**Product: power-assisted platform trolley**

**Who needs it and why**
- Porters and technicians on campuses and in hospitals move crates and equipment by hand, over ramps and through lifts.
- A full load strains backs and is hard to stop. The trolley should handle like an ordinary one, without driving lessons.
- We build to order for single customers, who ask for small changes and for spares years later.

**Goals**
- Carries 200 kg, spread over the deck; that load should feel like about 20 kg.
- Walking pace, never above 6 km/h.
- Climbs, descends and holds on ramps of 1 in 8, fully loaded.
- Stops by itself when the user lets go. Latching emergency stop to ISO 13850.
- Can be rolled by hand with a flat battery.
- 8 km of level route on one charge, fully loaded.

**Size and mass**
- Passes doorways 850 mm wide; no longer than 950 mm, to share a lift with its user.
- Turns on the spot in a corridor 1,800 mm wide.
- Takes 600 x 400 mm crates flat, no more than 250 mm above the floor.
- Hands between 900 and 1,250 mm above the floor.
- No more than 35 kg empty, so that two people can lift it into a van.

**Loads from the user**
- Each hand pushes or pulls with up to 250 N, and pushes sideways with up to 100 N.

**Power**
- 24 V, like the customers' other battery equipment; 500 W of drive in all.

**Environment and service**
- Indoors and on covered walkways; dust and damp floors, no rain.
- Wheels, battery, grips and electronics can be exchanged with hand tools.

**Volume, cost and making**
- 50 a year.
- Mid-priced: cost matters, but safety and easy changes matter more.
- We have a general workshop for metal, wood and assembly. Suppliers offer castings, mouldings, forgings, pressings, extrusions, gears, heat treatment, printed parts, coatings and circuit boards.

# The design

**What a loaded ramp asks of the wheels**

I count 230 kg for load and trolley. A 1 in 8 ramp pulls back with 230 x 9.81 x 0.124 = 280 N, and rolling resistance of 2% adds 45 N. At 1 m/s that is 325 W, inside the 500 W allowed. The hardest user loads are 250 N fore and aft and 100 N sideways on each hand, a metre above the floor.

**Two driven wheels beside the deck**

The user should steer by pushing harder with one hand, so each hand commands its own rear wheel, and two free castors lead. One central driven wheel would save a drive, but it can't turn the trolley. Driven wheels amidships with castors at both ends would turn in less room, but without springs they can lose the floor where a ramp begins.

The tyres are 254 mm in diameter. Under a deck with 40 mm rails they would put it at 294 mm or more, above the limit of 250. Outside the frame they allow a deck at 225 mm and cost width: 735 mm over the tyres.

**A frame that can change with the order**

The frame is slotted 6063 profile, 20 x 40 mm for the rails and 20 x 20 for the rest, sawn, drilled and screwed. A welded tube frame needs a new jig for each deck size; here a new size is a new saw length. Six bearers carry an 18 mm plywood deck. With 2,000 N spread over its 660 mm, the busiest bearer takes a strip of 143 mm, or 433 N. That gives 433 x 540 / 8 = 29 N m, or 40 MPa at a section modulus of about 725 mm³.

**Posts that take a push**

Each hand works 1,063 mm up, on a post whose foot screws centre at 205 mm. An unbraced post would see 250 x 858 / 725 = 296 MPa, and 6063-T6 yields at about 170. A brace at 28 degrees therefore meets each post at 725 mm, which leaves 250 x 338 / 725 = 117 MPa.

Sideways there is no room for a brace beside the cargo. If the crossbar's corners slip, each foot carries 100 x 858 = 86 N m, far more than two screws 20 mm apart can hold by friction. A milled shoe on the rear rail grips the post 120 mm above those screws. The force there is 715 N, against about 1,000 N of friction from two M5 screws.

**17 to 1 inside a wheel**

The ramp asks 325 / 2 x 0.127 = 21 N m of each wheel. A direct motor for that torque would be large and heavy. I take a 24 V, 250 W brushless motor of 1.9 N m and one helical stage of 102 to 6 teeth, module 0.8. After 5% loss it gives 1.9 x 17 x 0.95 = 30.7 N m, rated at 30, and 43 N m at peak.

A pinion of 12 teeth would run easier, but its gear would measure 182 mm, and the rim is 169 mm inside. A second stage adds a shaft and its bearings. So the six teeth are cut on the rotor shaft itself, which a small bearing holds at the tip. The price is high tooth pressure: I estimate 1,170 MPa at 30 N m against a lasting 1,500, and more than that for short spells under the brake: 1,530 at its nominal torque, and about 1,770 when a new one bites with 69 N m. This needs an endurance test.

The rim is dished over the gear case, so the tyre's middle lies only 11 mm outboard of the main wheel bearing. An aluminium plate of 6.35 mm hangs each drive from the rear rail. When a new brake bites with 69 N m, the floor pushes with 69 / 0.127 = 543 N. A stay, a leg and a gusset support the plate's foot against it; the load on their screws is still to be worked out.

**Letting go must stop it**

A spring-applied brake sits on each motor's tail. There 3 N m is enough, because the gears make it 51 N m at the wheel: together 102 / 0.127 = 800 N against the ramp's 280 N. A red lever on each brake holds it open for rolling by hand, and a switch in the brake opens its coil's circuit meanwhile, so that the controller can report a fault.

The stop button, the main switch and a watchdog each drop the contactor, which cuts the motors and closes the brakes.

**Hands as the throttle**

A thumb throttle has to be learned. Instead, each printed grip stands on a 490 N load cell, and the main board multiplies what it reads. Stops in the grip close after 0.4 mm, at the cell's rated load. A foil under the grip's hatch senses the hand, so a bag hung on a grip shouldn't drive the trolley by itself.

**Battery and leads**

Rolling 8 km takes 45 N x 8 km = 100 Wh at the floor, so about 200 Wh at half efficiency, and some 50 Wh for brakes and electronics. The 24 V, 15 Ah pack holds 360 Wh. Charging stops a tenth short, to leave room for braking current.

Battery and electronics hang under the deck in folded trays. Each grip's lead runs down its post's rear face under three clips. One cable with an inline plug serves each drive. Every lead is gripped where it enters the electronics tray, and no cable crosses a wheel's or castor's joint.

**Making fifty a year**

- Plates and trays are laser-cut, and the trays folded. The deck is routed.
- Gear cases, shoes and brace ends are milled from 6061: 50 or 100 of each a year don't repay a casting mould. Inside corners get cutter radii, and both bearing seats of the gear cover are cut in one set-up.
- The motor housing has a constant ribbed section, so it is extruded, sawn and bored.
- Shafts are turned and ground; the rotor shaft is case-hardened in between.
- Grips and brake covers are printed in PA12, which makes their hollows without tools.
- Motors, brakes, castors, tyres, bearings, controller, load cells and battery are bought.

**Build and service**

The side rails, rear rail, posts and shoes come first, then bearers and front rail slide in from the front. The drives are built on the bench and bolted on, followed by legs, castors and stays. Crossbar, braces and grips follow, then deck, battery and electronics. Wheels go on last, with three screws each. The electronics tray comes out to the rear. The shoes' lower screws can be reached only with the drive off.

**Check against the brief**

- 200 kg: met by calculation for a spread load. The busiest bearer sees 40 MPa, and each castor carries at most about 80 kg of its 100, facing down the ramp.
- Feels like 20 kg: to be tested.
- 6 km/h: the motors could reach 6.2 km/h unloaded at 24 V, or 7.4 at the charger's 28.7 V, and the controller holds them below 6; to be tested downhill.
- Ramp of 1 in 8: missed on smooth damp floors when facing downhill; torque and brakes suffice. Facing downhill, the load moves off the driven tyres. With its centre 0.4 m above the deck, about 70 kg stays on them, so they need a friction of 280 / 690 = 0.4 to hold, and more to stop. Dry rubber gives that; damp floors are to be tested. Smooth damp floors often give less, so the castors need spring-applied brakes with a hand release too, which close with the others and are worked through a hollow stem, as a cable would wind up round the swivel. On all four wheels 280 / (230 x 9.81) = 0.12 then holds. They add mass and wiring; their torque, their actuator and its hand release are still to be worked out.
- Stops when released, emergency stop: provided, though on a smooth damp ramp it can slide on until the castors have brakes; the assessment to ISO 13850 is still to be done.
- Rolling by hand: possible with both levers raised and the castors' brakes released by hand; the effort, which also turns the gears and motors, is to be tested.
- 8 km: about 250 Wh of 324 usable; to be tested.
- Doorway: met, 735 mm. Length: met, 849 mm with the castors swung forward. The wider track must stay within 850 mm, the rear rollers and the castors further forward within 950 mm.
- Turning: met within 1,800 mm, about 1,510 mm across the circle of the castors when they point outward.
- Crates and deck height: met, 660 x 540 mm between the rails, at 225 mm.
- Hand height: met, 1,014 to 1,122 mm, between 900 and 1,250.
- Mass: met by estimate, 25 to 28 kg, which leaves 7 kg for the parts still open; to be weighed with them.
- 250 N a hand: met in the posts, but missed by the empty trolley, which tips; the printed grips are to be proof-loaded, and so are the brace feet. Two M5 screws hold each foot on the rail by friction, one ahead of the brace and one behind it. A pull drags each foot with 250 x 858 / 520 = 413 N and lifts it with about 780 N, which eases the clamp: one screw's 500 N of friction wouldn't do. Two give 1,000 N, of which the lift takes 0.2 x 780 = 156 N and leaves 844 N. The empty trolley tips back much earlier, because the grips stand over the rear axle. With its centre of mass 200 mm ahead of the axle, 25 x 9.81 x 0.2 / 1.06 = 46 N is enough if it weighs only 25 kg. The short length causes this, so two rollers behind the rear wheels must catch the trolley, high enough to clear the foot of a ramp. In the 101 mm of length left they reach about 0.2 m behind the axle, which raises the pull to only about 25 x 9.81 x 0.4 / 1.06 = 93 N on the level, and less on a ramp, so the buyer must say what pull an empty trolley has to bear. A push tips it forward when a sill stops the castors: their wheels trail to 0.36 m ahead of that centre of mass, so 25 x 9.81 x 0.36 / 1.06 = 83 N is enough. The rollers don't help there. The buyer must name this push too, and how rollers and castors further forward share the 101 mm is then to be worked out. The rollers' arms and their hold on the frame are still to be worked out.
- 100 N sideways a hand: met in posts and shoes, with about 100 MPa in the post if the corners slip, but missed by the empty trolley, which tips; the printed grips are to be proof-loaded. With slipping corners the grips may sway by an estimated 32 mm. A full push and a full sideways push at once bring the post to 117 + 100 x 338 / 725 = 164 MPa at the brace, close to its yield of 170, so this is to be tested, and a post that stays bent needs a heavier profile. The empty trolley tips sideways earlier, at about 25 x 9.81 x 0.3 / 1.06 = 69 N from both hands together. Wheels and castors must stand wider, as far as the doorway allows. That is at the very most (850 - 735) / 2 = 57 mm a side, and it then tips at 25 x 9.81 x 0.357 / 1.06 = 83 N. 200 N would take 200 x 1.06 / (25 x 9.81) = 0.86 m on each side, so the buyer must say what push an empty trolley has to bear. How drives and castors hang further out on the frame is still to be worked out.
- 24 V and 500 W: met, two motors of 250 W.
- Dust and damp: bearings are sealed, but the electronics tray has open corners, which must be sealed; then to be tested.
- Exchange with hand tools: met for wheels, battery, grips and electronics, with three M6 screws a wheel, two M5 a grip and four M5 for each tray.
- Spares years later: profile, bearings and screws are standard; how long motors, brakes, controller and load cells stay on sale must be asked of their makers.
- Cost: not costed.

**Still open**

The model that follows lacks these, and each holds up its release:
- castor brakes
- rear rollers, with the buyer's answer
- wider track, with the buyer's answer
- castors further forward, with the buyer's answer
- sealed tray corners

design.py (build123d, millimetres) builds the pieces and their assembly, and ends with product, the parts list, where each made piece names the folder of its shop programs. Its other words: bodies: what moves as one, the first standing still; joins: how the copies of a body hold; joints: a tree, each at 0 in the pose drawn; holds_by: the pair that keeps a setting, or hand, or load; stops: copies that meet at the end of a range; couples: gears, screws, belts and cables; rolls: how it runs on the floor; cables: drawn only; order: each copy with the way it comes from, and how far; show: about six seconds of the product at work; along: threaded on before the wire is fixed; carries: the load of its use; yearly: how many are made in a year; spec: the ratings, loads, sizes and flows of such a product; drives: what moves each axis; tools: tool points with their payload. Part 1 of 4:

FILE: design.py
"""Power-assisted platform trolley: a frame of slotted profile, two wheel drives, two castors and two force-sensing grips."""
import functools
import math

from build123d import *


SIDES = (-1, 1)  # left, right; +x is the rear
UP = (Align.CENTER, Align.CENTER, Align.MIN)
DOWN = (Align.CENTER, Align.CENTER, Align.MAX)

# Slotted profile, 20 series, slot 6
BAR = 20
BAR_CORNER = 1.5
SLOT, LIP, SLOT_ROOM, SLOT_WALL, SLOT_DEPTH, SLOT_FLOOR = 6.2, 1.6, 10.6, 3.6, 6.2, 5.4
CORE, CORE_THREAD = 4.2, 14  # the core hole and the depth of its M5 thread
KEY_HOLE = 5  # lets a hex key reach a screw head in the far slot

# Frame
DECK_Z = 225
FRAME_Z = DECK_Z - 2 * BAR
SLOT_ZS = (FRAME_Z + BAR / 2, DECK_Z - BAR / 2)
RAIL_Y = 280
FRONT_X, REAR_X = -710, -30  # ends of the side rails
CROSS_L = 2 * RAIL_Y - BAR
POST_Z, POST_L = 180, 800
CROSSBAR_Z = 805
CROSSBAR_BORE, CROSSBAR_SINK = 10, 6.8  # counterbore in the post's outer slot: the head of the crossbar's screw lies under the strip
SHOE_OUT, SHOE_IN, SHOE_SOLE, SHOE_TAPS = 8, 48, 12, (10, 40)  # the post shoe's sole: its ends from the post's axis, its height, its threads inboard of that axis
SHOE_H, SHOE_ROOT, SHOE_SCREWS = 118, 32, (90, 110)  # its web: height over the rear rail, inboard reach at the sole, heights of the screws
BRACE_L, BRACE_ANGLE, BRACE_TOP, BRACE_SHORT = 614, 28, 786, 11  # the brace's underside aims at the post at BRACE_TOP
BRACE_SPAN = (BRACE_TOP - DECK_Z) / math.cos(math.radians(BRACE_ANGLE))
BRACE_X = -BAR / 2 - BRACE_SPAN * math.sin(math.radians(BRACE_ANGLE))
FOOT_L, FOOT_TAB, FOOT_WEB, FOOT_SCREW, FOOT_TOP_TAB = 62, 6.35, 42, 53, 10
FOOT_TOE, FOOT_TOE_SCREW = -29, -20  # the foot's sole runs on under the brace's end, to a second screw ahead of it
HEAD_L, HEAD_POST_SCREW, HEAD_BRACE_SCREW, HEAD_SEAT, HEAD_BORE = 72, 61, 42, 12, 11
WEDGE_W, WEDGE_NOSE = 19, 10
BRACE_HOLES = (FOOT_SCREW - BRACE_SHORT, BRACE_SPAN - HEAD_BRACE_SCREW - BRACE_SHORT)
LEG_X, STAY_Z, TIE_X = -235, 66, -125
LEG_L = FRAME_Z - STAY_Z + BAR / 2
PLATE = 6.35
STAY_L = REAR_X - PLATE - LEG_X - BAR / 2
GUSSET_T, GUSSET_TOP_XS, GUSSET_LOW_XS, GUSSET_EDGE, GUSSET_EYE, GUSSET_EYE_AT = 3.04, (-233, -173, -113), (-95, -73, -51), 11, 40, (-130, 150)
WASHER = (5.3, 15, 1.2)  # ISO 7093, M5: it reaches past a slot's lips to the profile's solid corners
STRIP_W, STRIP_T, STRIP_LEG, STRIP_DEPTH, BARB = 9.6, 1, 0.7, 4, 0.3
CLIP_ZS, CLIP_H, CLIP_WALL, CLIP_LEG, CLIP_BARB, CLIP_ROOT, CLIP_PRESS = (263, 696, 878), 11, 1.6, 4.8, 0.65, 2.5, 0.3
BRACKET_L, BRACKET_T, BRACKET_HOLE = 28, 3.5, 18
LINK_L, LINK_SCREW, LINK_DEPTH = 25, 17, 4.5  # inner corner connector

# Castors
CASTOR_X, CASTOR_Y, CASTOR_H, CASTOR_SWIVEL = -642, 236, 155, 12
CASTOR_D, CASTOR_W, CASTOR_TRAIL, CASTOR_NOSE, CASTOR_CHEEK, CASTOR_GUARD = 125, 40, 42, 31, 29, 53
CASTOR_AXLE = (CASTOR_TRAIL, 0, CASTOR_D / 2 - CASTOR_H)
CASTOR_PIN = (27, 0, -26)
CASTOR_CUP, CASTOR_STEM, CASTOR_WEB = 7, 45, 32
CASTOR_PLATE, CASTOR_HOLES = (88, 56), (66, 36)
SPACER_D, SPACER_L = 36, FRAME_Z - PLATE - CASTOR_H

# Battery, electronics and deck
SHEET, BEND_R = 1.52, 1.6
BATTERY_X, BATTERY_Y, BATTERY_Z = -385, -120, 106
BATTERY, BATTERY_TRAY, BATTERY_LIP, BATTERY_HOLES = (92, 212, 92), (96, 216), 24, (120, 170)
TRAY_X, TRAY_Z, TRAY, TRAY_HOLES = -173, 134, (226, 280), (166, 304)
TRAY_WALL, FLANGE = 50, 22
TRAY_LID = 0.91
TRAY_DEPTH = FRAME_Z - TRAY_LID - TRAY_Z
BEARER_XS = sorted(x + s * pitch / 2 for x, pitch in ((CASTOR_X, CASTOR_HOLES[0]), (BATTERY_X, BATTERY_HOLES[0]), (TRAY_X, TRAY_HOLES[0])) for s in SIDES)
CONTROLLER, CONTROLLER_AT, CONTROLLER_HOLES, CONTROLLER_HOLE_END, CONTROLLER_SEAT = (134, 172, 47), (-39, -47), 113, 68.5, 20
CONTROLLER_SCREWS = [(s * CONTROLLER_HOLES / 2, CONTROLLER_HOLE_END - CONTROLLER[1] / 2) for s in SIDES]
SOCKET_PITCH, SOCKET_Z = 38, 20
BOARD, BOARD_AT, BOARD_HOLES, BOARD_T, STANDOFF = (68, 92), (68, -86), (60, 84), 1.6, 8
BOARD_SCREWS = [(BOARD_AT[0] + i * BOARD_HOLES[0] / 2, BOARD_AT[1] + j * BOARD_HOLES[1] / 2) for i in SIDES for j in SIDES]
BOARD_PLUGS = {"supply": (-18, 39), "coil": (-6, 39), "right grip": (12, 39), "command": (-27, 10), "left grip": (17, -39), "charge": (27, 22)}  # on the board
CONTACTOR_AT, FUSE_AT, EAR = (45, 105), (-70, 118), 24  # each has two ears, EAR from its middle along x
EAR_SCREWS = [(x + s * EAR, y) for x, y in (CONTACTOR_AT, FUSE_AT) for s in SIDES]
PORT_Z = SHEET + SOCKET_Z
SWITCH_Y, SWITCH_CUT = 22, (30.4, 22.2)
MOTOR_PORT_Y, GRIP_PORT_X, CHARGE_Y, BATTERY_PORT_Y = -25, 92, 64, 85
MOTOR_LEAD, GRIP_LEAD, POWER_LEAD, MOTOR_PLUG = 8, 3.8, 3.6, (16, 45)  # the motor's lead has three cores of 2.5 mm2 and seven of 0.2
BUSHES = {  # split bushings, each in a hole that its lead's plug passes: hole, its flats, head, its height, length, cord's width and height
    "grip": (16, 15, 20, 4, 11, GRIP_LEAD, GRIP_LEAD), "motor": (20, 19, 24, 5, 14, MOTOR_LEAD, MOTOR_LEAD), "battery": (22, 21, 26, 5, 14, 2 * POWER_LEAD, 3.8)}
DECK, DECK_T, MAT_T, DECK_PLAY = (REAR_X - FRONT_X - BAR, CROSS_L), 18, 2, 1
DECK_X = REAR_X - DECK[0] / 2
DECK_SCREWS = [(BEARER_XS[i] - DECK_X, s * 140) for i in (1, 3, 5) for s in SIDES]
DECK_SINK, SUNK_HEAD = 2.5, 11.2
PAD = (70, 180, 8)

# Gearing: one helical stage, 17 to 1
MODULE, HELIX, PRESSURE, SHIFT, BACKLASH = 0.8, 26, 20, 0.6, 0.04  # the shift frees the pinion of undercut
PINION_TEETH, GEAR_TEETH = 6, 102
PITCH_R = MODULE / math.cos(math.radians(HELIX)) / 2  # pitch radius for each tooth
CENTRES = PITCH_R * (PINION_TEETH + GEAR_TEETH)
PINION_LEAD = math.pi * MODULE * PINION_TEETH / math.sin(math.radians(HELIX))
PINION_D, PINION_OVER, HOB_RUNOUT = 7.5, 0.5, 8  # the tips are cut back to a land of 0.37, so that a soft core stays under the case
NECK_D, NECK_R, NECK_L = 4.2, 0.5, 6.5  # just under the roots; its corner at the teeth; the length of its sweep
GEAR_D, GEAR_W, GEAR_WEB, GEAR_RIM, GEAR_HUB, GEAR_BOSS = 91.4, 16, 5, 82, 33, 26
GEAR_HOLE, GEAR_HOLE_R, GEAR_FIT = 19, 28.5, 0.04  # the fit carries the brake's torque, with the key behind it

# Drive. Stations (_A) are distances from the trolley's middle plane.
BEARINGS = {"608": (8, 22, 7), "6001": (12, 28, 8), "6002": (15, 32, 9), "6004": (20, 42, 12), "634": (4, 16, 5)}  # all sealed on both sides
WHEEL_R = 127
MOUNT_FACE, MOUNT_H, MOUNT_LAND, MOUNT_HOLES = 40, 104, 14, (36, 92)
AXLE_X = REAR_X + MOUNT_FACE - CENTRES
HOUSING_A, HOUSING_L, HOUSING_R, HOUSING_BORE = 236, 52, 44, 66
RIB_COUNT, RIB_PITCH, RIB_GAP, RIB_DEPTH = 10, 8, 2.6, 3  # RIB_PITCH in degrees
TIE_R, TIE_ANGLES, LUG_R = 41, (52, 112, -112, -52), 5
STATOR_D, STATOR_BORE, STACK, STATOR_A, WINDING, AIR_GAP, MAGNET_OVER = 70, 44, 28, 250, 5, 0.6, 2
END_T, SPIGOT, END_BOSS = 6, 2.5, 28
END_A = HOUSING_A - END_T
TAIL_A, END_PLAY = 233, 0.1
SHIMS, SHIM_T = {"608": 16, "6002": 22}, 0.5  # DIN 988, by their bores: behind these outer rings, picked from 0.2 to 0.8 thick to leave the end play
PIN_D, PIN_L, PIN_AT = 5, 12, (0, 38)  # the dowel that keeps the gear case from turning on the housing
CABLE_R, CABLE_HOLE, NOSE_WALL, NOSE_L, TIE_BAND = 31, MOTOR_LEAD + 0.4, 2, 7, (2.5, 1)
NOSE_D = MOTOR_LEAD + 0.2 + NOSE_WALL  # round the lead and its saddle
NOSE_X = (NOSE_D - MOTOR_LEAD) / 2 - CABLE_R
BRAKE_PORT, BRAKE_PORT_D, BRAKE_PLUG = (30, 145), 7, (4, 5, 12)  # radius and angle of the hole for the brake's lead; its plug
BRAKE_D, BRAKE_L, BRAKE_PCD, BRAKE_ANGLES, BRAKE_FLANGE, BRAKE_DISC, BRAKE_PLATE, BRAKE_HUB = 54, 27, 46, (0, 120, 240), 2, 4, 3, 10
CAM_D, CAM_T, CAM_SCREWS = 23, 5, 15
LEVER_T, LEVER_W, LEVER_L, LEVER_ANGLE = 3.04, 9, 72, 17
HANDLE_L, SHIELD_R, SHIELD_T, SHIELD_W, SHIELD_ANGLE = 92, 34.5, 2.5, 11, 30
COVER_R, COVER_WALL, COVER_SCREW_R, CAP_R, CAP_L, CAP_SEAT = 37, 2.5, 32, 33.5, 19, 5.5
CASE_A = HOUSING_A + HOUSING_L
CASE_R, CASE_STEP, CASE_T, CASE_SCREW_R, CASE_POCKET, CUTTER_R = 63, 3.5, 14.5, 56.5, 8, 5
CASE_SCREWS, DOWEL_ANGLES = [22.5 + 45 * k for k in range(8)], (90, 225)
JOINT_A, GASKET_T = CASE_A + CASE_T, 0.5
LID_A = JOINT_A + GASKET_T
LID_FLANGE, LID_DOME_R, LID_ROOM_R, LID_ROOM, LID_DOME, LID_RIB, LID_NOSE_R, LID_H, LID_BOSS_R, PINION_ROOM_R = 7, 52, 48.5, 18, 21, 27, 25, 37.5, 12.5, 9.5
OUTER_A = LID_A + LID_ROOM
GEAR_A = OUTER_A - 1 - GEAR_W
PINION_A, PINION_W = GEAR_A - PINION_OVER, GEAR_W + 2 * PINION_OVER
FRONT_A = PINION_A - HOB_RUNOUT - BEARINGS["6001"][2]
SEAL = (25, 40, 7)
SEAL_A = OUTER_A + BEARINGS["6004"][2]
SHAFT_A, ROTOR_A, ROTOR_SEAT = 294, 217, 20
CLIP_GROOVE = (19, 1.3)  # DIN 471, 20 x 1.2
GEAR_KEY, BRAKE_KEY = (6, 12, 3.5, 2.8), (2, 8, 1.2, 1)  # DIN 6885: width, length, depth in shaft and hub
GEAR_KEY_A = (GEAR_A + CLIP_GROOVE[1] + OUTER_A) / 2
BRAKE_KEY_A = END_A - BRAKE_FLANGE - BRAKE_HUB / 2
FLANGE_D, FLANGE_T, FLANGE_PCD = 48, 8, 37
HUB_A = LID_A + LID_H + 1 + FLANGE_T
MOUNT_AS = [HOUSING_A + (HOUSING_L + s * MOUNT_HOLES[0]) / 2 for s in SIDES]
PLATE_YS, PLATE_EDGE = (222, 256), 10  # screws into the rear rail
PRESS, SLIP = 0.02, 0.03

# Wheel; heights from the face that seats on the output flange
WHEEL_A, TYRE_W, TYRE_PITCHES, TREAD = 338, 58, 32, 2
RIM_W, RIM_R, RIM_BED, RIM_IN, RIM_LIP = 52, 96, 88, 84.5, 4
HUB_R, HUB_T, HUB_SEAT, HUB_GRIP = 31, 11, 3, 5
SPOKE_W, SPOKE_PAIRS, SPOKE_KINK, SPOKE_PROUD = 6, 5, 46, 15.5
SPOKE_LINE = ((26, 9), (SPOKE_KINK, 17.5), (RIM_BED, 13))  # along and across a pair's middle line
WHEEL_TURN, HUB_SCREW_TURN = 58, 11

# Grips; the grip's own z runs up its axis from the seam
BASE, BASE_Z, BASE_SCREW_ZS, BASE_SEAT = (41, 32), 934, (946, 969), 7.5
BASE_H = POST_Z + POST_L - BASE_Z
GRIP_LEAN, GRIP_NECK, GRIP_BACK, GRIP_W, GRIP_R, GRIP_L, SEAM = 26, 44, 13, 30, 8, 116, 1
GRIP_FRONT = ((SEAM, 20), (7, 22), (17, 19.5), (28, 22.5), (39, 19.5), (50, 22.5), (61, 19.5), (72, 22.5), (84, 20), (97, 27), (106, 27), (GRIP_L, 22))  # height, reach of the finger grooves
CELL, CELL_ZS, CELL_END, CELL_SEAT, CELL_ROOM = 12.7, (-18, -6, 40, 52), 5, 10.5, (15, 22)
CELL_TRAVEL, CELL_STOP = 0.4, (10, 6)  # at its rated 490 N the cell gives so far, and the grip meets the cell's fixed end with pads so wide and high
SQUEEZE = 0.15  # a sleeve is this much shorter than the nylon that its collar clamps
SLEEVES = {4: (5.8, CELL_SEAT - CELL / 2 - SQUEEZE), 5: (8.4, BASE_SEAT - SQUEEZE)}  # diameter, length
COLLARS = {4: (9.5, 0.8), 5: (12, 1)}  # diameter, thickness
HATCH, HATCH_AT, HATCH_SCREWS, HATCH_T, HATCH_POST = (16, 46), (-3, 79), 34, 1.5, 4.5
AMPLIFIER, AMPLIFIER_PADS = (13.4, 42), 12  # its two rows of wire pads, from the middle
AMPLIFIER_Y = GRIP_W / 2 - HATCH_T - HATCH_POST - BOARD_T
ELECTRODE, ELECTRODE_PAD = (11, 26, 0.2), (3, 8.4)  # foil inside the hatch that senses the hand, and its pad on the board
PLUG, PLUG_Z = (11, 6, 16), 914

# Stop button
STOP_AT, STOP_Z, STOP_SCREW_ZS = (-33, 48), 932, (898, 922)  # the stop button stands ahead and outboard of the right post, under the hand
STOP_CUP, STOP_WALL, STOP_FOOT_H, STOP_WEB, STOP_ROOT, STOP_LEAD, STOP_LEAD_Z = (32, 60), 2, 44, 6, (-13, 8), 3, -48
STOP_D, STOP_THREAD, STOP_COLLAR, STOP_HEAD, STOP_RISE, STOP_TRAVEL, STOP_DEEP, STOP_TAB = 16, 9.5, (20, 5), (30, 14), 27, 4, 28, 6  # 16 mm panel button

# Screws: head diameter and height, key size
CAP_HEADS = {3: (5.5, 3, 2.5), 4: (7, 4, 3), 5: (8.5, 5, 4), 6: (10, 6, 5)}
BUTTON_HEADS = {3: (5.7, 1.65, 2), 4: (7.6, 2.2, 2.5), 5: (9.5, 2.75, 3)}
TAP_DRILL = {3: 2.5, 4: 3.3, 5: 4.2, 6: 5}
CLEAR = {3: 3.4, 4: 4.5, 5: 5.5, 6: 6.6}
CLINCH = {4: (5.4, 7.9), 5: (6.4, 8.7)}  # hole, body
STANDOFF_D = 4.2


def polar(r, angle):
    return r * math.cos(math.radians(angle)), r * math.sin(math.radians(angle))


def facing(origin, z, x=None):
    """A place whose z axis points along z."""
    return Plane(origin, x_dir=x, z_dir=z).location


def turned(points):
    """A solid of revolution about z from (diameter, z) corners."""
    with BuildPart(mode=Mode.PRIVATE) as solid:
        with BuildSketch(Plane.XZ):
            Polygon(*[(d / 2, z) for d, z in points], align=None)
        revolve(axis=Axis.Z)
    return solid.part


def stepped(steps, start, ease=0.4):
    """Corners of a shaft from (diameter, end) steps, with each outer corner chamfered."""
    points, sizes = [], [0, *(d for d, _ in steps), 0]
    for k, (d, end) in enumerate(steps):
        points += [(d - 2 * ease, start), (d, start + ease)] if d > sizes[k] else [(d, start)]
        points += [(d, end - ease), (d - 2 * ease, end)] if d > sizes[k + 2] else [(d, end)]
        start = end
    return points


def tapped(size, depth, drilled):
    """What a blind tapped hole takes away, from z = 0 down."""
    core = TAP_DRILL[size]
    return turned([(0, 0), (size, 0), (size, -depth), (core, -depth), (core, -drilled), (0, -drilled - 0.3 * core)])


def reamed(d, depth):
    """What a blind reamed hole takes away, from z = 0 down."""
    pilot = round(d - 0.2, 1)
    return turned([(0, 0), (d, 0), (d, -depth), (pilot, -depth), (pilot, -depth - 1), (0, -depth - 1 - 0.18 * pilot)])


def blended(face, radius):
    """A flat shape with its inside corners rounded for the cutter."""
    wire = face.outer_wire()
    hollow = [v for v in wire.vertices() if sum(face.is_inside(Vector(v) + Vector(*polar(0.2, a))) for a in range(5, 360, 20)) > 9]
    return face.fillet_2d(radius, hollow)


# ---------------------------------------------------------------- frame

def profile_section(cells=1):
    """20 x 20, or 20 x 40 with its long side along y."""
    cores = [(0, (k - (cells - 1) / 2) * BAR) for k in range(cells)]
    half = [(SLOT / 2, 1), (SLOT / 2, -LIP), (SLOT_ROOM / 2, -LIP), (SLOT_ROOM / 2, -SLOT_WALL), (SLOT_FLOOR / 2, -SLOT_DEPTH)]
    mouths = [Location((s * BAR / 2, y), -s * 90) for _, y in cores for s in SIDES] + [Location((0, s * cells * BAR / 2), 90 - s * 90) for s in SIDES]
    with BuildSketch(mode=Mode.PRIVATE) as section:
        RectangleRounded(BAR, cells * BAR, BAR_CORNER)
        with Locations(*mouths):
            Polygon(*[(-u, v) for u, v in half], *half[::-1], align=None, mode=Mode.SUBTRACT)
        with Locations(*cores):
            Circle(CORE / 2, mode=Mode.SUBTRACT)
        if cells == 2:
            room = [(8.2, 3), (5.7, 3), (2.5, 6.2)]
            Polygon(*room, *[(-u, v) for u, v in room[::-1]], *[(-u, -v) for u, v in room], *[(u, -v) for u, v in room[::-1]], align=None, mode=Mode.SUBTRACT)
    return section.sketch


def key_holes(zs, ys=(0,), d=KEY_HOLE):
    """Cross holes along x: (place, direction, diameter)."""
    return [((0, y, z), (1, 0, 0), d) for z in zs for y in ys]


CORES = (-BAR / 2, BAR / 2)
PROFILES = {  # cells, length, tapped ends (0 the start, 1 the end), cross holes
    "side_rail": (2, REAR_X - FRONT_X, (1,), key_holes([BAR / 2], CORES) + key_holes([x - FRONT_X for x in BEARER_XS], CORES[:1]) + [((0, 0, LEG_X - FRONT_X), (0, 1, 0), KEY_HOLE)]),
    "front_rail": (2, CROSS_L, (0, 1), []),
    "rear_rail": (2, CROSS_L + 2 * BAR, (), key_holes([BAR / 2, CROSS_L + 1.5 * BAR], CORES, CLEAR[5]) + [((0, 0, z), (0, 1, 0), CLEAR[5]) for u in SHOE_TAPS for z in (BAR / 2 + u, CROSS_L + 1.5 * BAR - u)]),
    "bearer": (1, CROSS_L, (0, 1), []),
    "crossbar": (1, CROSS_L, (0, 1), []),
    "post": (1, POST_L, (), key_holes([z - POST_Z for z in (*SLOT_ZS, BRACE_TOP - HEAD_POST_SCREW)], d=CLEAR[5]) + [((0, 0, CROSSBAR_Z - POST_Z), (0, 1, 0), CLEAR[5])]),
    "brace": (1, BRACE_L, (), key_holes(BRACE_HOLES, d=CLEAR[5])),
    "leg": (1, LEG_L, (1,), key_holes([BAR / 2], d=CLEAR[5])),
    "stay": (1, STAY_L, (0, 1), key_holes([TIE_X - LEG_X - BAR / 2])),
}
CROSSBAR_BORE_AT = (0, BAR / 2, CROSSBAR_Z - POST_Z)  # the post's +y looks outboard


def profile(name):
    cells, length, ends, holes = PROFILES[name]
    with BuildPart() as bar:
        extrude(profile_section(cells), amount=length)
        for end in ends:
            with Locations(*[(0, y, end * (length - CORE_THREAD)) for y in (CORES if cells == 2 else (0,))]):
                Cylinder(5 / 2, CORE_THREAD, align=UP, mode=Mode.SUBTRACT)
        for place, way, d in holes:
            with Locations(facing(place, way)):
                Cylinder(d / 2, 3 * BAR, mode=Mode.SUBTRACT)
    return bar.part


def make_side_rail():
    return profile("side_rail")


def make_front_rail():
    return profile("front_rail")


def make_rear_rail():
    return profile("rear_rail")


def make_bearer():
    return profile("bearer")


def make_crossbar():
    return profile("crossbar")


def make_post():
    with BuildPart() as post:
        add(profile("post"))
        with Locations(facing(CROSSBAR_BORE_AT, (0, 1, 0))):
            Cylinder(CROSSBAR_BORE / 2, CROSSBAR_SINK, align=DOWN, mode=Mode.SUBTRACT)
    return post.part


def make_brace():
    return profile("brace")


def make_leg():
    return profile("leg")


def make_stay():
    return profile("stay")


def strip_section():
    """The cap lies on y = 0; two soft barbed legs reach down into the slot and press on its lips."""
    leg, inner = SLOT / 2 + PRESS, SLOT / 2 - STRIP_LEG
    half = [(STRIP_W / 2 - 0.4, STRIP_T), (STRIP_W / 2, STRIP_T - 0.4), (STRIP_W / 2, 0), (leg, 0), (leg, -LIP - 0.05), (SLOT / 2 + BARB, -LIP - 0.1), (leg - 0.2, -STRIP_DEPTH), (inner, -STRIP_DEPTH), (inner, 0)]
    with BuildSketch(mode=Mode.PRIVATE) as section:
        Polygon(*half[::-1], *[(-u, v) for u, v in half], align=None)
    return section.sketch


POST_STRIP_Z = CLIP_ZS[0] + CLIP_H / 2
STRIPS = {"side_strip": REAR_X - FRONT_X, "end_strip": CROSS_L - 1, "post_strip": BASE_Z - POST_STRIP_Z - 0.5}


def strip(name):
    with BuildPart() as cover:
        extrude(strip_section(), amount=STRIPS[name])
    return cover.part


def make_side_strip():
    return strip("side_strip")


def make_end_strip():
    return strip("end_strip")


def make_post_strip():
    return strip("post_strip")


def make_brace_foot():
    """The corner between rail and brace is the origin; the sole runs along x, the width along z."""
    slope = 90 - BRACE_ANGLE
    along, under = Vector(*polar(1, slope)), Vector(*polar(1, slope - 90))
    roots = [Vector(FOOT_WEB, FOOT_TAB), along * FOOT_WEB + under * FOOT_TOP_TAB, along * (FOOT_TAB / along.Y)]
    with BuildPart() as foot:
        with BuildSketch() as side:
            Polygon((FOOT_TOE, 0), (FOOT_L, 0), (FOOT_L, FOOT_TAB), *roots[:2], along * FOOT_L + under * FOOT_TOP_TAB, along * FOOT_L, roots[2], (FOOT_TOE, FOOT_TAB), align=None)
            fillet([v for v in side.vertices() if any((Vector(v) - r).length < 0.01 for r in roots)], CUTTER_R)
        extrude(amount=WEDGE_W / 2, both=True)
        with Locations(*[facing((x, 0, 0), (0, 1, 0)) for x in (FOOT_SCREW, FOOT_TOE_SCREW)]):
            Cylinder(CLEAR[5] / 2, FOOT_TAB, align=UP, mode=Mode.SUBTRACT)
        with Locations(facing(along * FOOT_SCREW, under)):
            Cylinder(5 / 2, FOOT_TOP_TAB, align=UP, mode=Mode.SUBTRACT)
    return foot.part


HEAD_THREAD, HEAD_EYE, HEAD_EYE_AT = (12, 15), 7, (62, 18)


def make_brace_head():
    """The corner between post and brace is the origin; the face on the post runs along x."""
    along = Vector(*polar(1, BRACE_ANGLE))
    with BuildPart() as head:
        with BuildSketch():
            Polygon((WEDGE_NOSE, 0), (HEAD_L, 0), (HEAD_L, HEAD_SEAT), along * HEAD_L, along * WEDGE_NOSE, align=None)
        extrude(amount=WEDGE_W / 2, both=True)
        with Locations(facing((HEAD_POST_SCREW, 0, 0), (0, 1, 0))):
            Cylinder(CLEAR[5] / 2, HEAD_L, align=UP, mode=Mode.SUBTRACT)
        with BuildSketch(Plane.XZ.offset(-FOOT_TAB)):  # the screw lies in a pocket under the brace
            SlotCenterPoint((HEAD_L, 0), (HEAD_POST_SCREW, 0), HEAD_BORE)
        extrude(amount=-HEAD_L, mode=Mode.SUBTRACT)
        with Locations(HEAD_EYE_AT):
            Hole(HEAD_EYE / 2)
        with Locations(facing(along * HEAD_BRACE_SCREW, (*polar(1, BRACE_ANGLE + 90), 0))):
            add(tapped(5, *HEAD_THREAD), mode=Mode.SUBTRACT)
    return head.part


def post_shoe():  # stands on the rear rail ahead of a post, and holds the post against sideways pushes at its grip
    """The right one: x runs inboard from the post's axis, y up from the rail, z forward from the post's face."""
    with BuildPart(mode=Mode.PRIVATE) as shoe:
        with BuildSketch() as outline:
            Polygon((-SHOE_OUT, 0), (SHOE_IN, 0), (SHOE_IN, SHOE_SOLE), (SHOE_ROOT, SHOE_SOLE), (SHOE_OUT, SHOE_H), (-SHOE_OUT, SHOE_H), align=None)
            fillet([v for v in outline.vertices() if round(v.X) == SHOE_ROOT or round(v.Y) == SHOE_H], CUTTER_R)
        extrude(amount=WEDGE_W)
        with Locations((-SHOE_OUT, SHOE_SOLE, PLATE)):
            Box(SHOE_OUT + SHOE_IN, SHOE_H, WEDGE_W, align=Align.MIN, mode=Mode.SUBTRACT)
        with Locations(*[(0, h) for h in SHOE_SCREWS]):
            Hole(CLEAR[5] / 2)
        with Locations(*[facing((u, 0, BAR / 2), (0, 1, 0)) for u in SHOE_TAPS]):
            Cylinder(5 / 2, SHOE_SOLE, align=UP, mode=Mode.SUBTRACT)
    return shoe.part


def make_right_post_shoe():
    with BuildPart() as shoe:
        add(post_shoe())
    return shoe.part


def make_left_post_shoe():
    with BuildPart() as shoe:
        add(mirror(post_shoe(), Plane.YZ, mode=Mode.PRIVATE))
    return shoe.part


def drive_plate_flat():
    """x is the distance from the trolley's middle plane, y the height."""
    inner, outer, top = HOUSING_A - 4, RAIL_Y + BAR / 2, DECK_Z - MAT_T
    notch, wide, low = RAIL_Y - BAR / 2 - 0.5, PLATE_YS[0] - PLATE_EDGE, STAY_Z - BAR / 2
    with BuildSketch(mode=Mode.PRIVATE) as flat:
        Polygon((notch, low), (outer, low), (outer, FRAME_Z), (notch, FRAME_Z), (notch, top), (wide, top), (wide, FRAME_Z), (inner, WHEEL_R + BAR), (inner, STAY_Z + 4), align=None)
        fillet([v for v in flat.vertices() if (round(v.X, 1), v.Y) != (notch, FRAME_Z)], 3)
        with Locations(*[(y, z) for y in PLATE_YS for z in SLOT_ZS], (RAIL_Y, STAY_Z)):
            Circle(CLEAR[5] / 2, mode=Mode.SUBTRACT)
        with Locations(*[(a, WHEEL_R + s * MOUNT_HOLES[1] / 2) for a in MOUNT_AS for s in SIDES]):
            Circle(CLEAR[6] / 2, mode=Mode.SUBTRACT)
    return flat.sketch.moved(Location((-RAIL_Y, -WHEEL_R)))


def make_drive_plate():
    with BuildPart() as plate:
        extrude(drive_plate_flat(), amount=PLATE)
    return plate.part


GUSSET_HOLES = [*[(x, SLOT_ZS[0]) for x in GUSSET_TOP_XS], *[(x, STAY_Z) for x in GUSSET_LOW_XS]]


def make_gusset():  # ties the foot of the drive plate to the side rail, so that drive and brake bend neither plate nor leg
    """Its x is the trolley's, its y the height."""
    (front, back), (toe, heel) = [(xs[0] - GUSSET_EDGE, xs[-1] + GUSSET_EDGE) for xs in (GUSSET_TOP_XS, GUSSET_LOW_XS)]
    top, low = FRAME_Z + BAR - 1, STAY_Z - BAR / 2
    with BuildPart() as gusset:
        with BuildSketch() as flat:
            Polygon((front, top), (front, FRAME_Z), (toe, low + BAR + 4), (toe, low), (heel, low), (heel, low + BAR), (back, FRAME_Z - 2), (back, top), align=None)
            fillet(flat.vertices(), 5)
            with Locations(*GUSSET_HOLES):
                Circle(CLEAR[5] / 2, mode=Mode.SUBTRACT)
            with Locations(GUSSET_EYE_AT):
                Circle(GUSSET_EYE / 2, mode=Mode.SUBTRACT)
        extrude(amount=GUSSET_T)
    return gusset.part


def make_castor_plate():
    with BuildPart() as plate:
        with BuildSketch():
            RectangleRounded(*CASTOR_PLATE, 6)
            Circle(12.5 / 2, mode=Mode.SUBTRACT)
            with GridLocations(*CASTOR_HOLES, 2, 2):
                Circle(CLEAR[5] / 2, mode=Mode.SUBTRACT)
        extrude(amount=PLATE)
    return plate.part


SPACER_BORE = 12.5


def make_castor_spacer():
    with BuildPart() as spacer:
        Cylinder(SPACER_D / 2, SPACER_L, align=UP)
        chamfer(spacer.edges().filter_by(GeomType.CIRCLE), 0.4)
        Hole(SPACER_BORE / 2)
    return spacer.part


DECK_NOTCH = (PLATE + 4.5, RAIL_Y - BAR / 2 - PLATE_YS[0] + PLATE_EDGE + 4)
DECK_POCKET, BAY_PITCH = 8, 170
DECK_BAYS = [((a + b) / 2 - DECK_X, b - a - 2 * BAR) for a, b in ((BEARER_XS[1], BEARER_XS[2]), (BEARER_XS[4], BEARER_XS[5]))]  # middle, length


def deck_flat():
    with BuildSketch(mode=Mode.PRIVATE) as flat:
        Rectangle(DECK[0] - DECK_PLAY, DECK[1] - DECK_PLAY)
        with Locations(*[(DECK[0] / 2, s * DECK[1] / 2) for s in SIDES]):  # room for the drive plates
            RectangleRounded(2 * DECK_NOTCH[0], 2 * DECK_NOTCH[1], CUTTER_R, mode=Mode.SUBTRACT)
    return flat.sketch


def deck_bays():  # they lighten the deck between the bearers
    with BuildSketch(mode=Mode.PRIVATE) as bays:
        for x, length in DECK_BAYS:
            with Locations(*[(x, k * BAY_PITCH) for k in (-1, 0, 1)]):
                RectangleRounded(length, BAY_PITCH - BAR, 12)
    return bays.sketch


def make_deck():
    with BuildPart() as deck:
        extrude(deck_flat(), amount=DECK_T)
        extrude(deck_bays(), amount=DECK_POCKET, mode=Mode.SUBTRACT)
        with Locations(*[(x, y, DECK_T) for x, y in DECK_SCREWS]):
            CounterSinkHole(CLEAR[5] / 2, SUNK_HEAD / 2 + DECK_SINK, counter_sink_angle=90)
    return deck.part


def make_deck_mat():
    with BuildPart() as mat:
        with BuildSketch():
            RectangleRounded(DECK[0] - DECK_PLAY, DECK[1] - DECK_PLAY, 2)
            with Locations(*DECK_SCREWS):  # the deck's screws come out through the mat
                Circle(12 / 2, mode=Mode.SUBTRACT)
        extrude(amount=MAT_T)
    return mat.part


def make_cable_clip():
    """It lies on the post's rear face, x = 0. Two arms in the slot, one rooted at the top and one at the bottom, snap behind the lips and press on them."""
    leg, inner, low = SLOT / 2 - 0.1, SLOT / 2 - 1.1, -LIP - 2.4
    barb = [(-0.5, inner), (-0.5, SLOT / 2 + CLIP_PRESS), (-LIP - 0.2, SLOT / 2 + CLIP_PRESS), (-LIP - 0.2, SLOT / 2 + CLIP_BARB), (-LIP - 0.5, SLOT / 2 + CLIP_BARB), (low, leg - 0.2), (low, inner)]
    with BuildPart(mode=Mode.PRIVATE) as arm:
        with Locations((low, inner, -CLIP_H / 2)):
            Box(-low, leg - inner, CLIP_ROOT, align=Align.MIN)
            Box(-low - 0.5, leg - inner, CLIP_H, align=Align.MIN)
        with BuildSketch(Plane.XY.offset(CLIP_H / 2)):
            Polygon(*barb, align=None)
        extrude(amount=CLIP_ROOT, dir=(0, 0, -1))
    with BuildPart() as clip:
        with BuildSketch() as section:
            with Locations(((CLIP_WALL - CLIP_LEG) / 2, 0)):
                Rectangle(CLIP_WALL + CLIP_LEG, BAR + 2 * CLIP_WALL)
            fillet(section.vertices().group_by(Axis.X)[-1], CLIP_WALL)
            Rectangle(BAR, BAR + 0.4, align=(Align.MAX, Align.CENTER), mode=Mode.SUBTRACT)
        extrude(amount=CLIP_H / 2, both=True)
        add(arm.part)
        add(arm.part, rotation=(180, 0, 0))
    return clip.part


# ---------------------------------------------------------------- trays

def folded(corners, width):
    """Sheet along a line of (x, z) corners, with round bends, as wide as width along y."""
    with BuildPart(mode=Mode.PRIVATE) as sheet:
        with BuildSketch(Plane.XZ):
            with BuildLine():
                FilletPolyline(*corners, radius=BEND_R + SHEET / 2)
            trace(line_width=SHEET)
        extrude(amount=width / 2, both=True)
    return sheet.part


RELIEF = BEND_R + SHEET + 1  # walls stop this far short of a corner


def tray(span, width, depth, lip):
    """A pan with hanging flanges at +-x and plain walls at +-y; its underside lies on z = 0."""
    x, y, low, top = (span - SHEET) / 2, (width - SHEET) / 2, SHEET / 2, depth - SHEET / 2
    with BuildPart(mode=Mode.PRIVATE) as pan:
        add(folded([(-span / 2 - FLANGE, top), (-x, top), (-x, low), (x, low), (x, top), (span / 2 + FLANGE, top)], width - 2 * RELIEF))
        add(folded([(-y, lip), (-y, low), (y, low), (y, lip)], span - 2 * RELIEF), rotation=(0, 0, 90))
    return pan.part


def make_battery_tray():
    with BuildPart() as pan:
        add(tray(*BATTERY_TRAY, FRAME_Z - BATTERY_Z, BATTERY_LIP))
        with GridLocations(*BATTERY_HOLES, 2, 2):
            Cylinder(CLEAR[5] / 2, FRAME_Z, align=UP, mode=Mode.SUBTRACT)
    return pan.part


def wall_port(wall, along):
    """The outer face of a tray wall at a port: z points out."""
    nx, ny = {"rear": (1, 0), "front": (-1, 0), "left": (0, -1), "right": (0, 1)}[wall]
    return facing((nx * TRAY[0] / 2 if nx else along, ny * TRAY[1] / 2 if ny else along, PORT_Z), (nx, ny, 0), (-ny, nx, 0))


BUSH_PORTS = {"motor": [("rear", MOTOR_PORT_Y), ("right", CONTROLLER_AT[0])], "grip": [("left", GRIP_PORT_X), ("right", GRIP_PORT_X)], "battery": [("front", BATTERY_PORT_Y)]}
TRAY_PORTS = [*[(*p, *BUSHES[kind][:2]) for kind, ports in BUSH_PORTS.items() for p in ports], ("rear", CHARGE_Y, 12.2, 13)]  # wall, place, diameter, across the flats
TRAY_FLOOR_HOLES = [*[(CONTROLLER_AT[0] + x, CONTROLLER_AT[1] + y, CLINCH[5][0]) for x, y in CONTROLLER_SCREWS], *[(x, y, CLINCH[4][0]) for x, y in EAR_SCREWS], *[(x, y, STANDOFF_D) for x, y in BOARD_SCREWS]]


def make_electronics_tray():
    with BuildPart() as pan:
        add(tray(TRAY[1], TRAY[0], TRAY_DEPTH, TRAY_WALL), rotation=(0, 0, 90))
        with GridLocations(*TRAY_HOLES, 2, 2):
            Cylinder(CLEAR[5] / 2, FRAME_Z, align=UP, mode=Mode.SUBTRACT)
        for x, y, d in TRAY_FLOOR_HOLES:
            with Locations((x, y)):
                Cylinder(d / 2, 4 * SHEET, mode=Mode.SUBTRACT)
        for wall, along, d, flats in TRAY_PORTS:
            with BuildSketch(Plane(wall_port(wall, along))):
                Circle(d / 2)
                Rectangle(2 * d, flats, mode=Mode.INTERSECT)
            extrude(amount=2 * SHEET, both=True, mode=Mode.SUBTRACT)
        with Locations(wall_port("rear", SWITCH_Y)):
            Box(*SWITCH_CUT, 4 * SHEET, mode=Mode.SUBTRACT)
    return pan.part


def make_tray_lid():  # clamped between the tray's flanges and the bearers
    with BuildPart() as lid:
        with BuildSketch():
            RectangleRounded(TRAY[0] + 2, TRAY[1] + 2 * FLANGE, 4)
            with GridLocations(*TRAY_HOLES, 2, 2):
                Circle(CLEAR[5] / 2, mode=Mode.SUBTRACT)
        extrude(amount=TRAY_LID)
    return lid.part


def make_battery_pad():  # presses the battery into its tray
    with BuildPart() as pad:
        with BuildSketch():
            RectangleRounded(*PAD[:2], 5)
        extrude(amount=PAD[2])
    return pad.part


def make_main_board():
    with BuildPart() as board:
        with BuildSketch():
            RectangleRounded(*BOARD, 2)
            with GridLocations(*BOARD_HOLES, 2, 2):
                Circle(3.2 / 2, mode=Mode.SUBTRACT)
        extrude(amount=BOARD_T)
    return board.part


# ---------------------------------------------------------------- drive: z points outboard, x to the rear

TIE_HOLES = [polar(TIE_R, a) for a in TIE_ANGLES]
MOUNT_THREAD, TIE_THREAD = (11.5, 14.5), (8.5, 11)  # thread depth, drilled depth


def housing_section(bore):
    """About the motor's axis: a ribbed back, four tie screw lugs and the flat mounting face."""
    land, shoulder = (MOUNT_LAND - MOUNT_FACE, MOUNT_H / 2), polar(HOUSING_R, 76)
    void = [(-36, 19), (-31, 25), (-23, 32), (-24, 39), (-36, 39)]
    with BuildSketch(mode=Mode.PRIVATE) as section:
        Circle(HOUSING_R)
        Polygon((-MOUNT_FACE, land[1]), (-MOUNT_FACE, -land[1]), (land[0], -land[1]), (shoulder[0], -shoulder[1]), shoulder, land, align=None)
        with Locations((-MOUNT_FACE, 0)):
            Rectangle(BAR, MOUNT_H, align=(Align.MAX, Align.CENTER), mode=Mode.SUBTRACT)
        fillet([v for v in section.vertices() if abs(v.Y) > land[1] - 0.01], 2)
        with Locations(*TIE_HOLES):
            Circle(LUG_R)
            Circle(CLEAR[4] / 2, mode=Mode.SUBTRACT)
        with PolarLocations(HOUSING_R, RIB_COUNT + 1, -RIB_COUNT * RIB_PITCH / 2, RIB_COUNT * RIB_PITCH, endpoint=True):
            SlotOverall(2 * RIB_DEPTH, RIB_GAP, mode=Mode.SUBTRACT)
        Polygon(*void, align=None, mode=Mode.SUBTRACT)
        Polygon(*[(x, -y) for x, y in void[::-1]], align=None, mode=Mode.SUBTRACT)
        Circle(bore / 2, mode=Mode.SUBTRACT)
    return section.sketch


STATOR_SEAT, STATOR_DEPTH = STATOR_D + 0.05, STATOR_A + STACK - HOUSING_A
MOUNT_TAPS = [(-MOUNT_FACE, s * MOUNT_HOLES[1] / 2, a - HOUSING_A) for a in MOUNT_AS for s in SIDES]
PIN_DEPTH = PIN_L / 2 + 0.5
EASE = 0.4  # lead-in of seats and spigots


def seat(d, depth):
    """What a bored seat with its lead-in takes away, from z = 0 down."""
    return turned([(0, 0), (d + 2 * EASE, 0), (d, -EASE), (d, -depth), (0, -depth)])


def make_motor_housing():
    with BuildPart() as housing:
        extrude(housing_section(HOUSING_BORE), amount=HOUSING_L)
        add(seat(STATOR_SEAT, STATOR_DEPTH), rotation=(180, 0, 0), mode=Mode.SUBTRACT)
        with Locations(*[facing(p, (-1, 0, 0)) for p in MOUNT_TAPS]):
            add(tapped(6, *MOUNT_THREAD), mode=Mode.SUBTRACT)
        with Locations((*PIN_AT, HOUSING_L)):
            add(reamed(PIN_D + SLIP, PIN_DEPTH), mode=Mode.SUBTRACT)
    return housing.part


def motor_flange():
    """Outline of the plates at both ends of the housing, about the motor's axis."""
    with BuildSketch(mode=Mode.PRIVATE) as flange:
        Circle(HOUSING_R - 2)
        with Locations(*TIE_HOLES):
            Circle(LUG_R)
        with Locations((0.5 - MOUNT_FACE, 0)):
            Rectangle(BAR, MOUNT_H, align=(Align.MAX, Align.CENTER), mode=Mode.SUBTRACT)
    return blended(flange.face(), CUTTER_R)


END_H = TAIL_A + BEARINGS["608"][2] - END_A
END_TAPS = [*[polar(BRAKE_PCD / 2, a) for a in BRAKE_ANGLES], *[(0, s * COVER_SCREW_R) for s in SIDES]]
END_HOLE = 14
TAIL_SEAT, AXLE_SEAT = [BEARINGS[size][2] + SHIM_T + END_PLAY for size in SHIMS]


def lead_slot(way=-1):
    """The motor's lead is laid in from the side, with its plug on: a slot that is open to the front (-1) or toward the axis (1)."""
    with BuildSketch(mode=Mode.PRIVATE) as slot:
        with Locations((way * BAR / 2 - CABLE_R, 0)):
            SlotCenterToCenter(BAR, CABLE_HOLE)
    return slot.sketch


def make_end_plate():
    with BuildPart() as plate:
        extrude(motor_flange(), amount=END_T, dir=(0, 0, 1))
        with Locations((0, 0, END_T)):
            Cylinder((STATOR_SEAT - SLIP) / 2, SPIGOT, align=UP)
        chamfer(plate.edges().group_by(Axis.Z)[-1], EASE)
        Cylinder(END_BOSS / 2, END_H, align=UP)
        with Locations((0, 0, END_H)):
            add(seat(BEARINGS["608"][1], TAIL_SEAT), mode=Mode.SUBTRACT)
        Hole(END_HOLE / 2)
        with Locations(*TIE_HOLES):
            Hole(CLEAR[4] / 2)
        with Locations(*END_TAPS):
            Hole(3 / 2)
        with Locations(polar(*BRAKE_PORT)):
            Hole(BRAKE_PORT_D / 2)
        extrude(lead_slot(), amount=END_H, mode=Mode.SUBTRACT)
    return plate.part


CASE_HOLES, DOWELS = [polar(CASE_SCREW_R, a) for a in CASE_SCREWS], [polar(CASE_SCREW_R, a) for a in DOWEL_ANGLES]
CASE_LIP, DOWEL_D, DOWEL_L = 23, 4, 10


def case_outline():
    with BuildSketch(mode=Mode.PRIVATE) as outline:
        Circle(CASE_R)
        add(motor_flange().moved(Location((CENTRES, 0))))
    return blended(outline.face(), CUTTER_R)


def grease_pocket():
    with BuildSketch(mode=Mode.PRIVATE) as pocket:
        SlotArc(CenterArc((0, 0), 33.5, 85, 190), 27)
    return pocket.sketch


def make_gear_plate():
    """About the axle; z = 0 seats on the housing."""
    with BuildPart() as plate:
        extrude(motor_flange().moved(Location((CENTRES, 0))), amount=CASE_STEP, dir=(0, 0, 1))
        extrude(case_outline().moved(Location((0, 0, CASE_STEP))), amount=CASE_T - CASE_STEP, dir=(0, 0, 1))
        with Locations((CENTRES, 0)):
            Cylinder((HOUSING_BORE - SLIP) / 2, SPIGOT, align=DOWN)
        chamfer(plate.edges().group_by(Axis.Z)[0], EASE)
        with Locations(Location((CENTRES, 0, -SPIGOT), (180, 0, 0))):
            add(seat(BEARINGS["6001"][1], SPIGOT + FRONT_A + BEARINGS["6001"][2] - CASE_A), mode=Mode.SUBTRACT)
            Hole(CASE_LIP / 2)
        with Locations((0, 0, CASE_T)):
            add(seat(BEARINGS["6002"][1], AXLE_SEAT), mode=Mode.SUBTRACT)
        extrude(grease_pocket().moved(Location((0, 0, CASE_T))), amount=CASE_POCKET, dir=(0, 0, -1), mode=Mode.SUBTRACT)
        with Locations(*[Location((CENTRES + x, y, 0), (180, 0, 0)) for x, y in TIE_HOLES]):
            add(tapped(4, *TIE_THREAD), mode=Mode.SUBTRACT)
        with Locations(Location((CENTRES + PIN_AT[0], PIN_AT[1], 0), (180, 0, 0))):
            add(reamed(PIN_D - PRESS, PIN_DEPTH), mode=Mode.SUBTRACT)
        with Locations(*CASE_HOLES):
            Hole(4 / 2)
        with Locations(*DOWELS):
            Hole((DOWEL_D - PRESS) / 2)
    return plate.part


def gear_room():
    with BuildSketch(mode=Mode.PRIVATE) as room:
        Circle(LID_ROOM_R)
        with Locations((CENTRES, 0)):
            Circle(PINION_ROOM_R)
    return room.sketch

def make_case_gasket():
    with BuildPart() as gasket:
        with BuildSketch():
            Circle(CASE_R)
            add(gear_room(), mode=Mode.SUBTRACT)
            with Locations(*CASE_HOLES, *DOWELS):
                Circle(CLEAR[4] / 2, mode=Mode.SUBTRACT)
        extrude(amount=GASKET_T)
    return gasket.part


def cover_dome():
    with BuildSketch(mode=Mode.PRIVATE) as dome:
        Circle(LID_DOME_R)
        with Locations((CENTRES, 0)):
            Circle(LID_BOSS_R)
    return blended(dome.face(), CUTTER_R)


def cover_ribs():
    """Six ribs round the nose, and the cap over the pinion's bearing."""
    with BuildSketch(mode=Mode.PRIVATE) as star:
        Circle(LID_NOSE_R)
        with PolarLocations(LID_DOME_R / 2, 6, 30):
            SlotOverall(LID_DOME_R - 4, 4)
    with BuildSketch(mode=Mode.PRIVATE) as ribs:
        add(blended(star.face(), CUTTER_R))
        with Locations((CENTRES, 0)):
            Circle(LID_BOSS_R - 1)
    return ribs.sketch


TIP_SEAT, TIP_RELIEF = BEARINGS["634"][2], (11.5, 1)  # the outer ring stops on a shoulder; the inner ring and the shaft run over the relief


def make_gear_cover():
    with BuildPart() as cover:
        Cylinder(CASE_R, LID_FLANGE, align=UP)
        extrude(cover_dome(), amount=LID_DOME, dir=(0, 0, 1))
        extrude(cover_ribs().moved(Location((0, 0, LID_DOME))), amount=LID_RIB - LID_DOME, dir=(0, 0, 1))
        Cylinder(LID_NOSE_R, LID_H, align=UP)
        extrude(gear_room(), amount=LID_ROOM, mode=Mode.SUBTRACT)
        with Locations(Location((0, 0, LID_ROOM), (180, 0, 0))):
            add(seat(*BEARINGS["6004"][1:]), mode=Mode.SUBTRACT)
        with Locations((0, 0, LID_H)):
            add(seat(SEAL[1], LID_H), mode=Mode.SUBTRACT)
        with Locations(Location((CENTRES, 0, LID_ROOM), (180, 0, 0))):
            add(seat(BEARINGS["634"][1], TIP_SEAT), mode=Mode.SUBTRACT)
            Cylinder(TIP_RELIEF[0] / 2, TIP_SEAT + TIP_RELIEF[1], align=DOWN, mode=Mode.SUBTRACT)
        with Locations(*CASE_HOLES):
            Hole(CLEAR[4] / 2)
        with Locations(*DOWELS):
            Hole((DOWEL_D + PRESS) / 2)
    return cover.part


def teeth(count, shift, hand, outside, width):
    """Helical involute teeth from z = 0 up; one stands on +x at z = 0."""
    normal = math.radians(PRESSURE)
    angle = math.atan(math.tan(normal) / math.cos(math.radians(HELIX)))
    pitch = PITCH_R * count
    base, root, tip = pitch * math.cos(angle), pitch - MODULE * (1.25 - shift), outside / 2
    involute = lambda a: math.tan(a) - a
    half = lambda r: math.degrees((math.pi / 2 + 2 * shift * math.tan(normal)) / count - BACKLASH / (2 * pitch) + involute(angle) - involute(math.acos(min(1, base / r))))
    low, step = max(root, base), 360 / count
    radii = [low + (tip - low) * f for f in ((0, 0.08, 0.25, 0.5, 0.75, 1) if root < base else (0, 1))]
    edges = []
    for k in range(count):
        for s in SIDES:
            flank = [polar(r, k * step + s * half(r)) for r in radii]
            edges += [Edge.make_spline(flank), Edge.make_line(flank[0], polar(root, k * step + s * half(low)))] if root < base else [Edge.make_line(*flank)]
        edges.append(Edge.make_three_point_arc(*[polar(tip, k * step + s * half(tip)) for s in (-1, 0, 1)]))
        edges.append(Edge.make_three_point_arc(polar(root, k * step + half(low)), polar(root, (k + 0.5) * step), polar(root, (k + 1) * step - half(low))))
    twist = hand * math.degrees(width * math.tan(math.radians(HELIX)) / pitch)
    return Solid.extrude_linear_with_rotation(Face(Wire(edges)), (0, 0, 0), (0, 0, width), twist)


GEAR_BORE, GEAR_L = BEARINGS["6004"][0] - GEAR_FIT, OUTER_A - GEAR_A
GEAR_RECESS = (GEAR_W - GEAR_WEB) / 2  # the web stands in the middle, so that the rim stays true in the quench


def make_output_gear():
    bore = BEARINGS["6004"][0]
    with BuildPart() as gear:
        add(teeth(GEAR_TEETH, -SHIFT, -1, GEAR_D, GEAR_W))
        with Locations((0, 0, 0), (0, 0, GEAR_W - GEAR_RECESS)):
            Cylinder(GEAR_RIM / 2, GEAR_RECESS, align=UP, mode=Mode.SUBTRACT)
        add(turned([(0, CLIP_GROOVE[1]), (GEAR_HUB, CLIP_GROOVE[1]), (GEAR_HUB, GEAR_W), (GEAR_BOSS, GEAR_W), (GEAR_BOSS, GEAR_L), (0, GEAR_L)]))
        with BuildSketch():
            with PolarLocations(GEAR_HOLE_R, 6, 30):
                Circle(GEAR_HOLE / 2)
            Rectangle(bore / 2 + GEAR_KEY[3], GEAR_KEY[0], align=(Align.MIN, Align.CENTER))
        extrude(amount=GEAR_L, mode=Mode.SUBTRACT)
        with Locations((0, 0, GEAR_L)):
            add(seat(GEAR_BORE, GEAR_L), mode=Mode.SUBTRACT)
    return gear.part


ROTOR_STEPS = [(d, a - ROTOR_A) for d, a in ((BEARINGS["608"][0], TAIL_A + BEARINGS["608"][2]), (12, STATOR_A - MAGNET_OVER), (ROTOR_SEAT - SLIP, STATOR_A + STACK + MAGNET_OVER), (24, STATOR_A + STACK + WINDING), (16, FRONT_A),
                                             (BEARINGS["6001"][0], PINION_A - HOB_RUNOUT), (PINION_D, PINION_A + PINION_W), (BEARINGS["634"][0] - PRESS, OUTER_A + BEARINGS["634"][2]))]


def keyway(shaft_d, key, z):
    """A closed keyway on the +x side of a shaft."""
    with BuildPart(mode=Mode.PRIVATE) as way:
        with BuildSketch(Plane((shaft_d / 2 - key[2], 0, z), x_dir=(0, 0, 1), z_dir=(1, 0, 0))):
            SlotOverall(key[1], key[0])
        extrude(amount=key[0])
    return way.part


def make_rotor_shaft():
    """The pinion is cut on the shaft, between two round journals. The hob runs out in a swept neck, where the bending moment changes its sign."""
    length, start = ROTOR_STEPS[-1][1], PINION_A - ROTOR_A
    with BuildPart() as shaft:
        add(turned([(0, 0), *stepped(ROTOR_STEPS, 0), (0, length)]))
        with BuildSketch(Plane.XZ):
            with BuildLine():
                low, corner, end = (NECK_D / 2, start - NECK_R), (NECK_D / 2 + NECK_R, start), (PINION_D / 2 + 0.1, start - NECK_R - NECK_L)
                TangentArc(low, corner, tangent=(0, 1))
                TangentArc(low, end, tangent=(0, -1))
                Polyline(corner, (end[0], start), end)
            make_face()
        revolve(axis=Axis.Z, mode=Mode.SUBTRACT)
        with Locations((0, 0, start)):
            Cylinder(PINION_D, PINION_W, align=UP, mode=Mode.SUBTRACT)
            add(teeth(PINION_TEETH, SHIFT, 1, PINION_D, PINION_W))
        add(keyway(ROTOR_STEPS[0][0], BRAKE_KEY, BRAKE_KEY_A - ROTOR_A), mode=Mode.SUBTRACT)
    return shaft.part


OUTPUT_STEPS = [(d, a - SHAFT_A) for d, a in ((BEARINGS["6002"][0], JOINT_A), (BEARINGS["6004"][0], SEAL_A), (SEAL[0], HUB_A - FLANGE_T), (FLANGE_D - 0.12, HUB_A))]
FLANGE_TAPS = [polar(FLANGE_PCD / 2, 60 * k) for k in range(6)]


def make_output_shaft():
    groove = GEAR_A - SHAFT_A
    with BuildPart() as shaft:
        add(turned([(0, 0), *stepped(OUTPUT_STEPS, 0), (0, OUTPUT_STEPS[-1][1])]))
        add(turned([(CLIP_GROOVE[0], groove), (FLANGE_D, groove), (FLANGE_D, groove + CLIP_GROOVE[1]), (CLIP_GROOVE[0], groove + CLIP_GROOVE[1])]), mode=Mode.SUBTRACT)
        add(keyway(OUTPUT_STEPS[1][0], GEAR_KEY, GEAR_KEY_A - SHAFT_A), mode=Mode.SUBTRACT)
        with Locations(*FLANGE_TAPS):
            Hole(6 / 2)
    return shaft.part


def make_brake_cover():
    """z runs inboard from the end plate."""
    screws = [(0, s * COVER_SCREW_R) for s in SIDES]
    inner = COVER_R - COVER_WALL
    with BuildPart() as cover:
        add(turned([(2 * inner, 0), (2 * COVER_R, 0), (2 * COVER_R, BRAKE_L - 1.5), (2 * COVER_R - 3, BRAKE_L), (BRAKE_D + 3, BRAKE_L), (BRAKE_D + 3, BRAKE_L - COVER_WALL), (2 * inner, BRAKE_L - COVER_WALL)]))
        with Locations(*screws):
            Cylinder(4, BRAKE_L, align=UP)
        with Locations(*[(0, s * (COVER_R - 1), 0) for s in SIDES]):  # lugs along the top and the bottom
            Box(12, 6, BRAKE_L - 8, align=UP)
        with Locations(*screws):
            Hole(CLEAR[3] / 2)
        with Locations((0.7 - MOUNT_FACE, 0, 0.3 - END_T)):  # a tongue shuts the end plate's slot behind the lead
            Box(COVER_R - CABLE_R, CABLE_HOLE - 0.4, END_T - 0.3, align=(Align.MIN, Align.CENTER, Align.MIN))
            Box(COVER_R - CABLE_R - 2, CABLE_HOLE - 0.4, 2 * END_T, align=(Align.MIN, Align.CENTER, Align.MIN))
        extrude(lead_slot(1), amount=BRAKE_L, both=True, mode=Mode.SUBTRACT)
    return cover.part
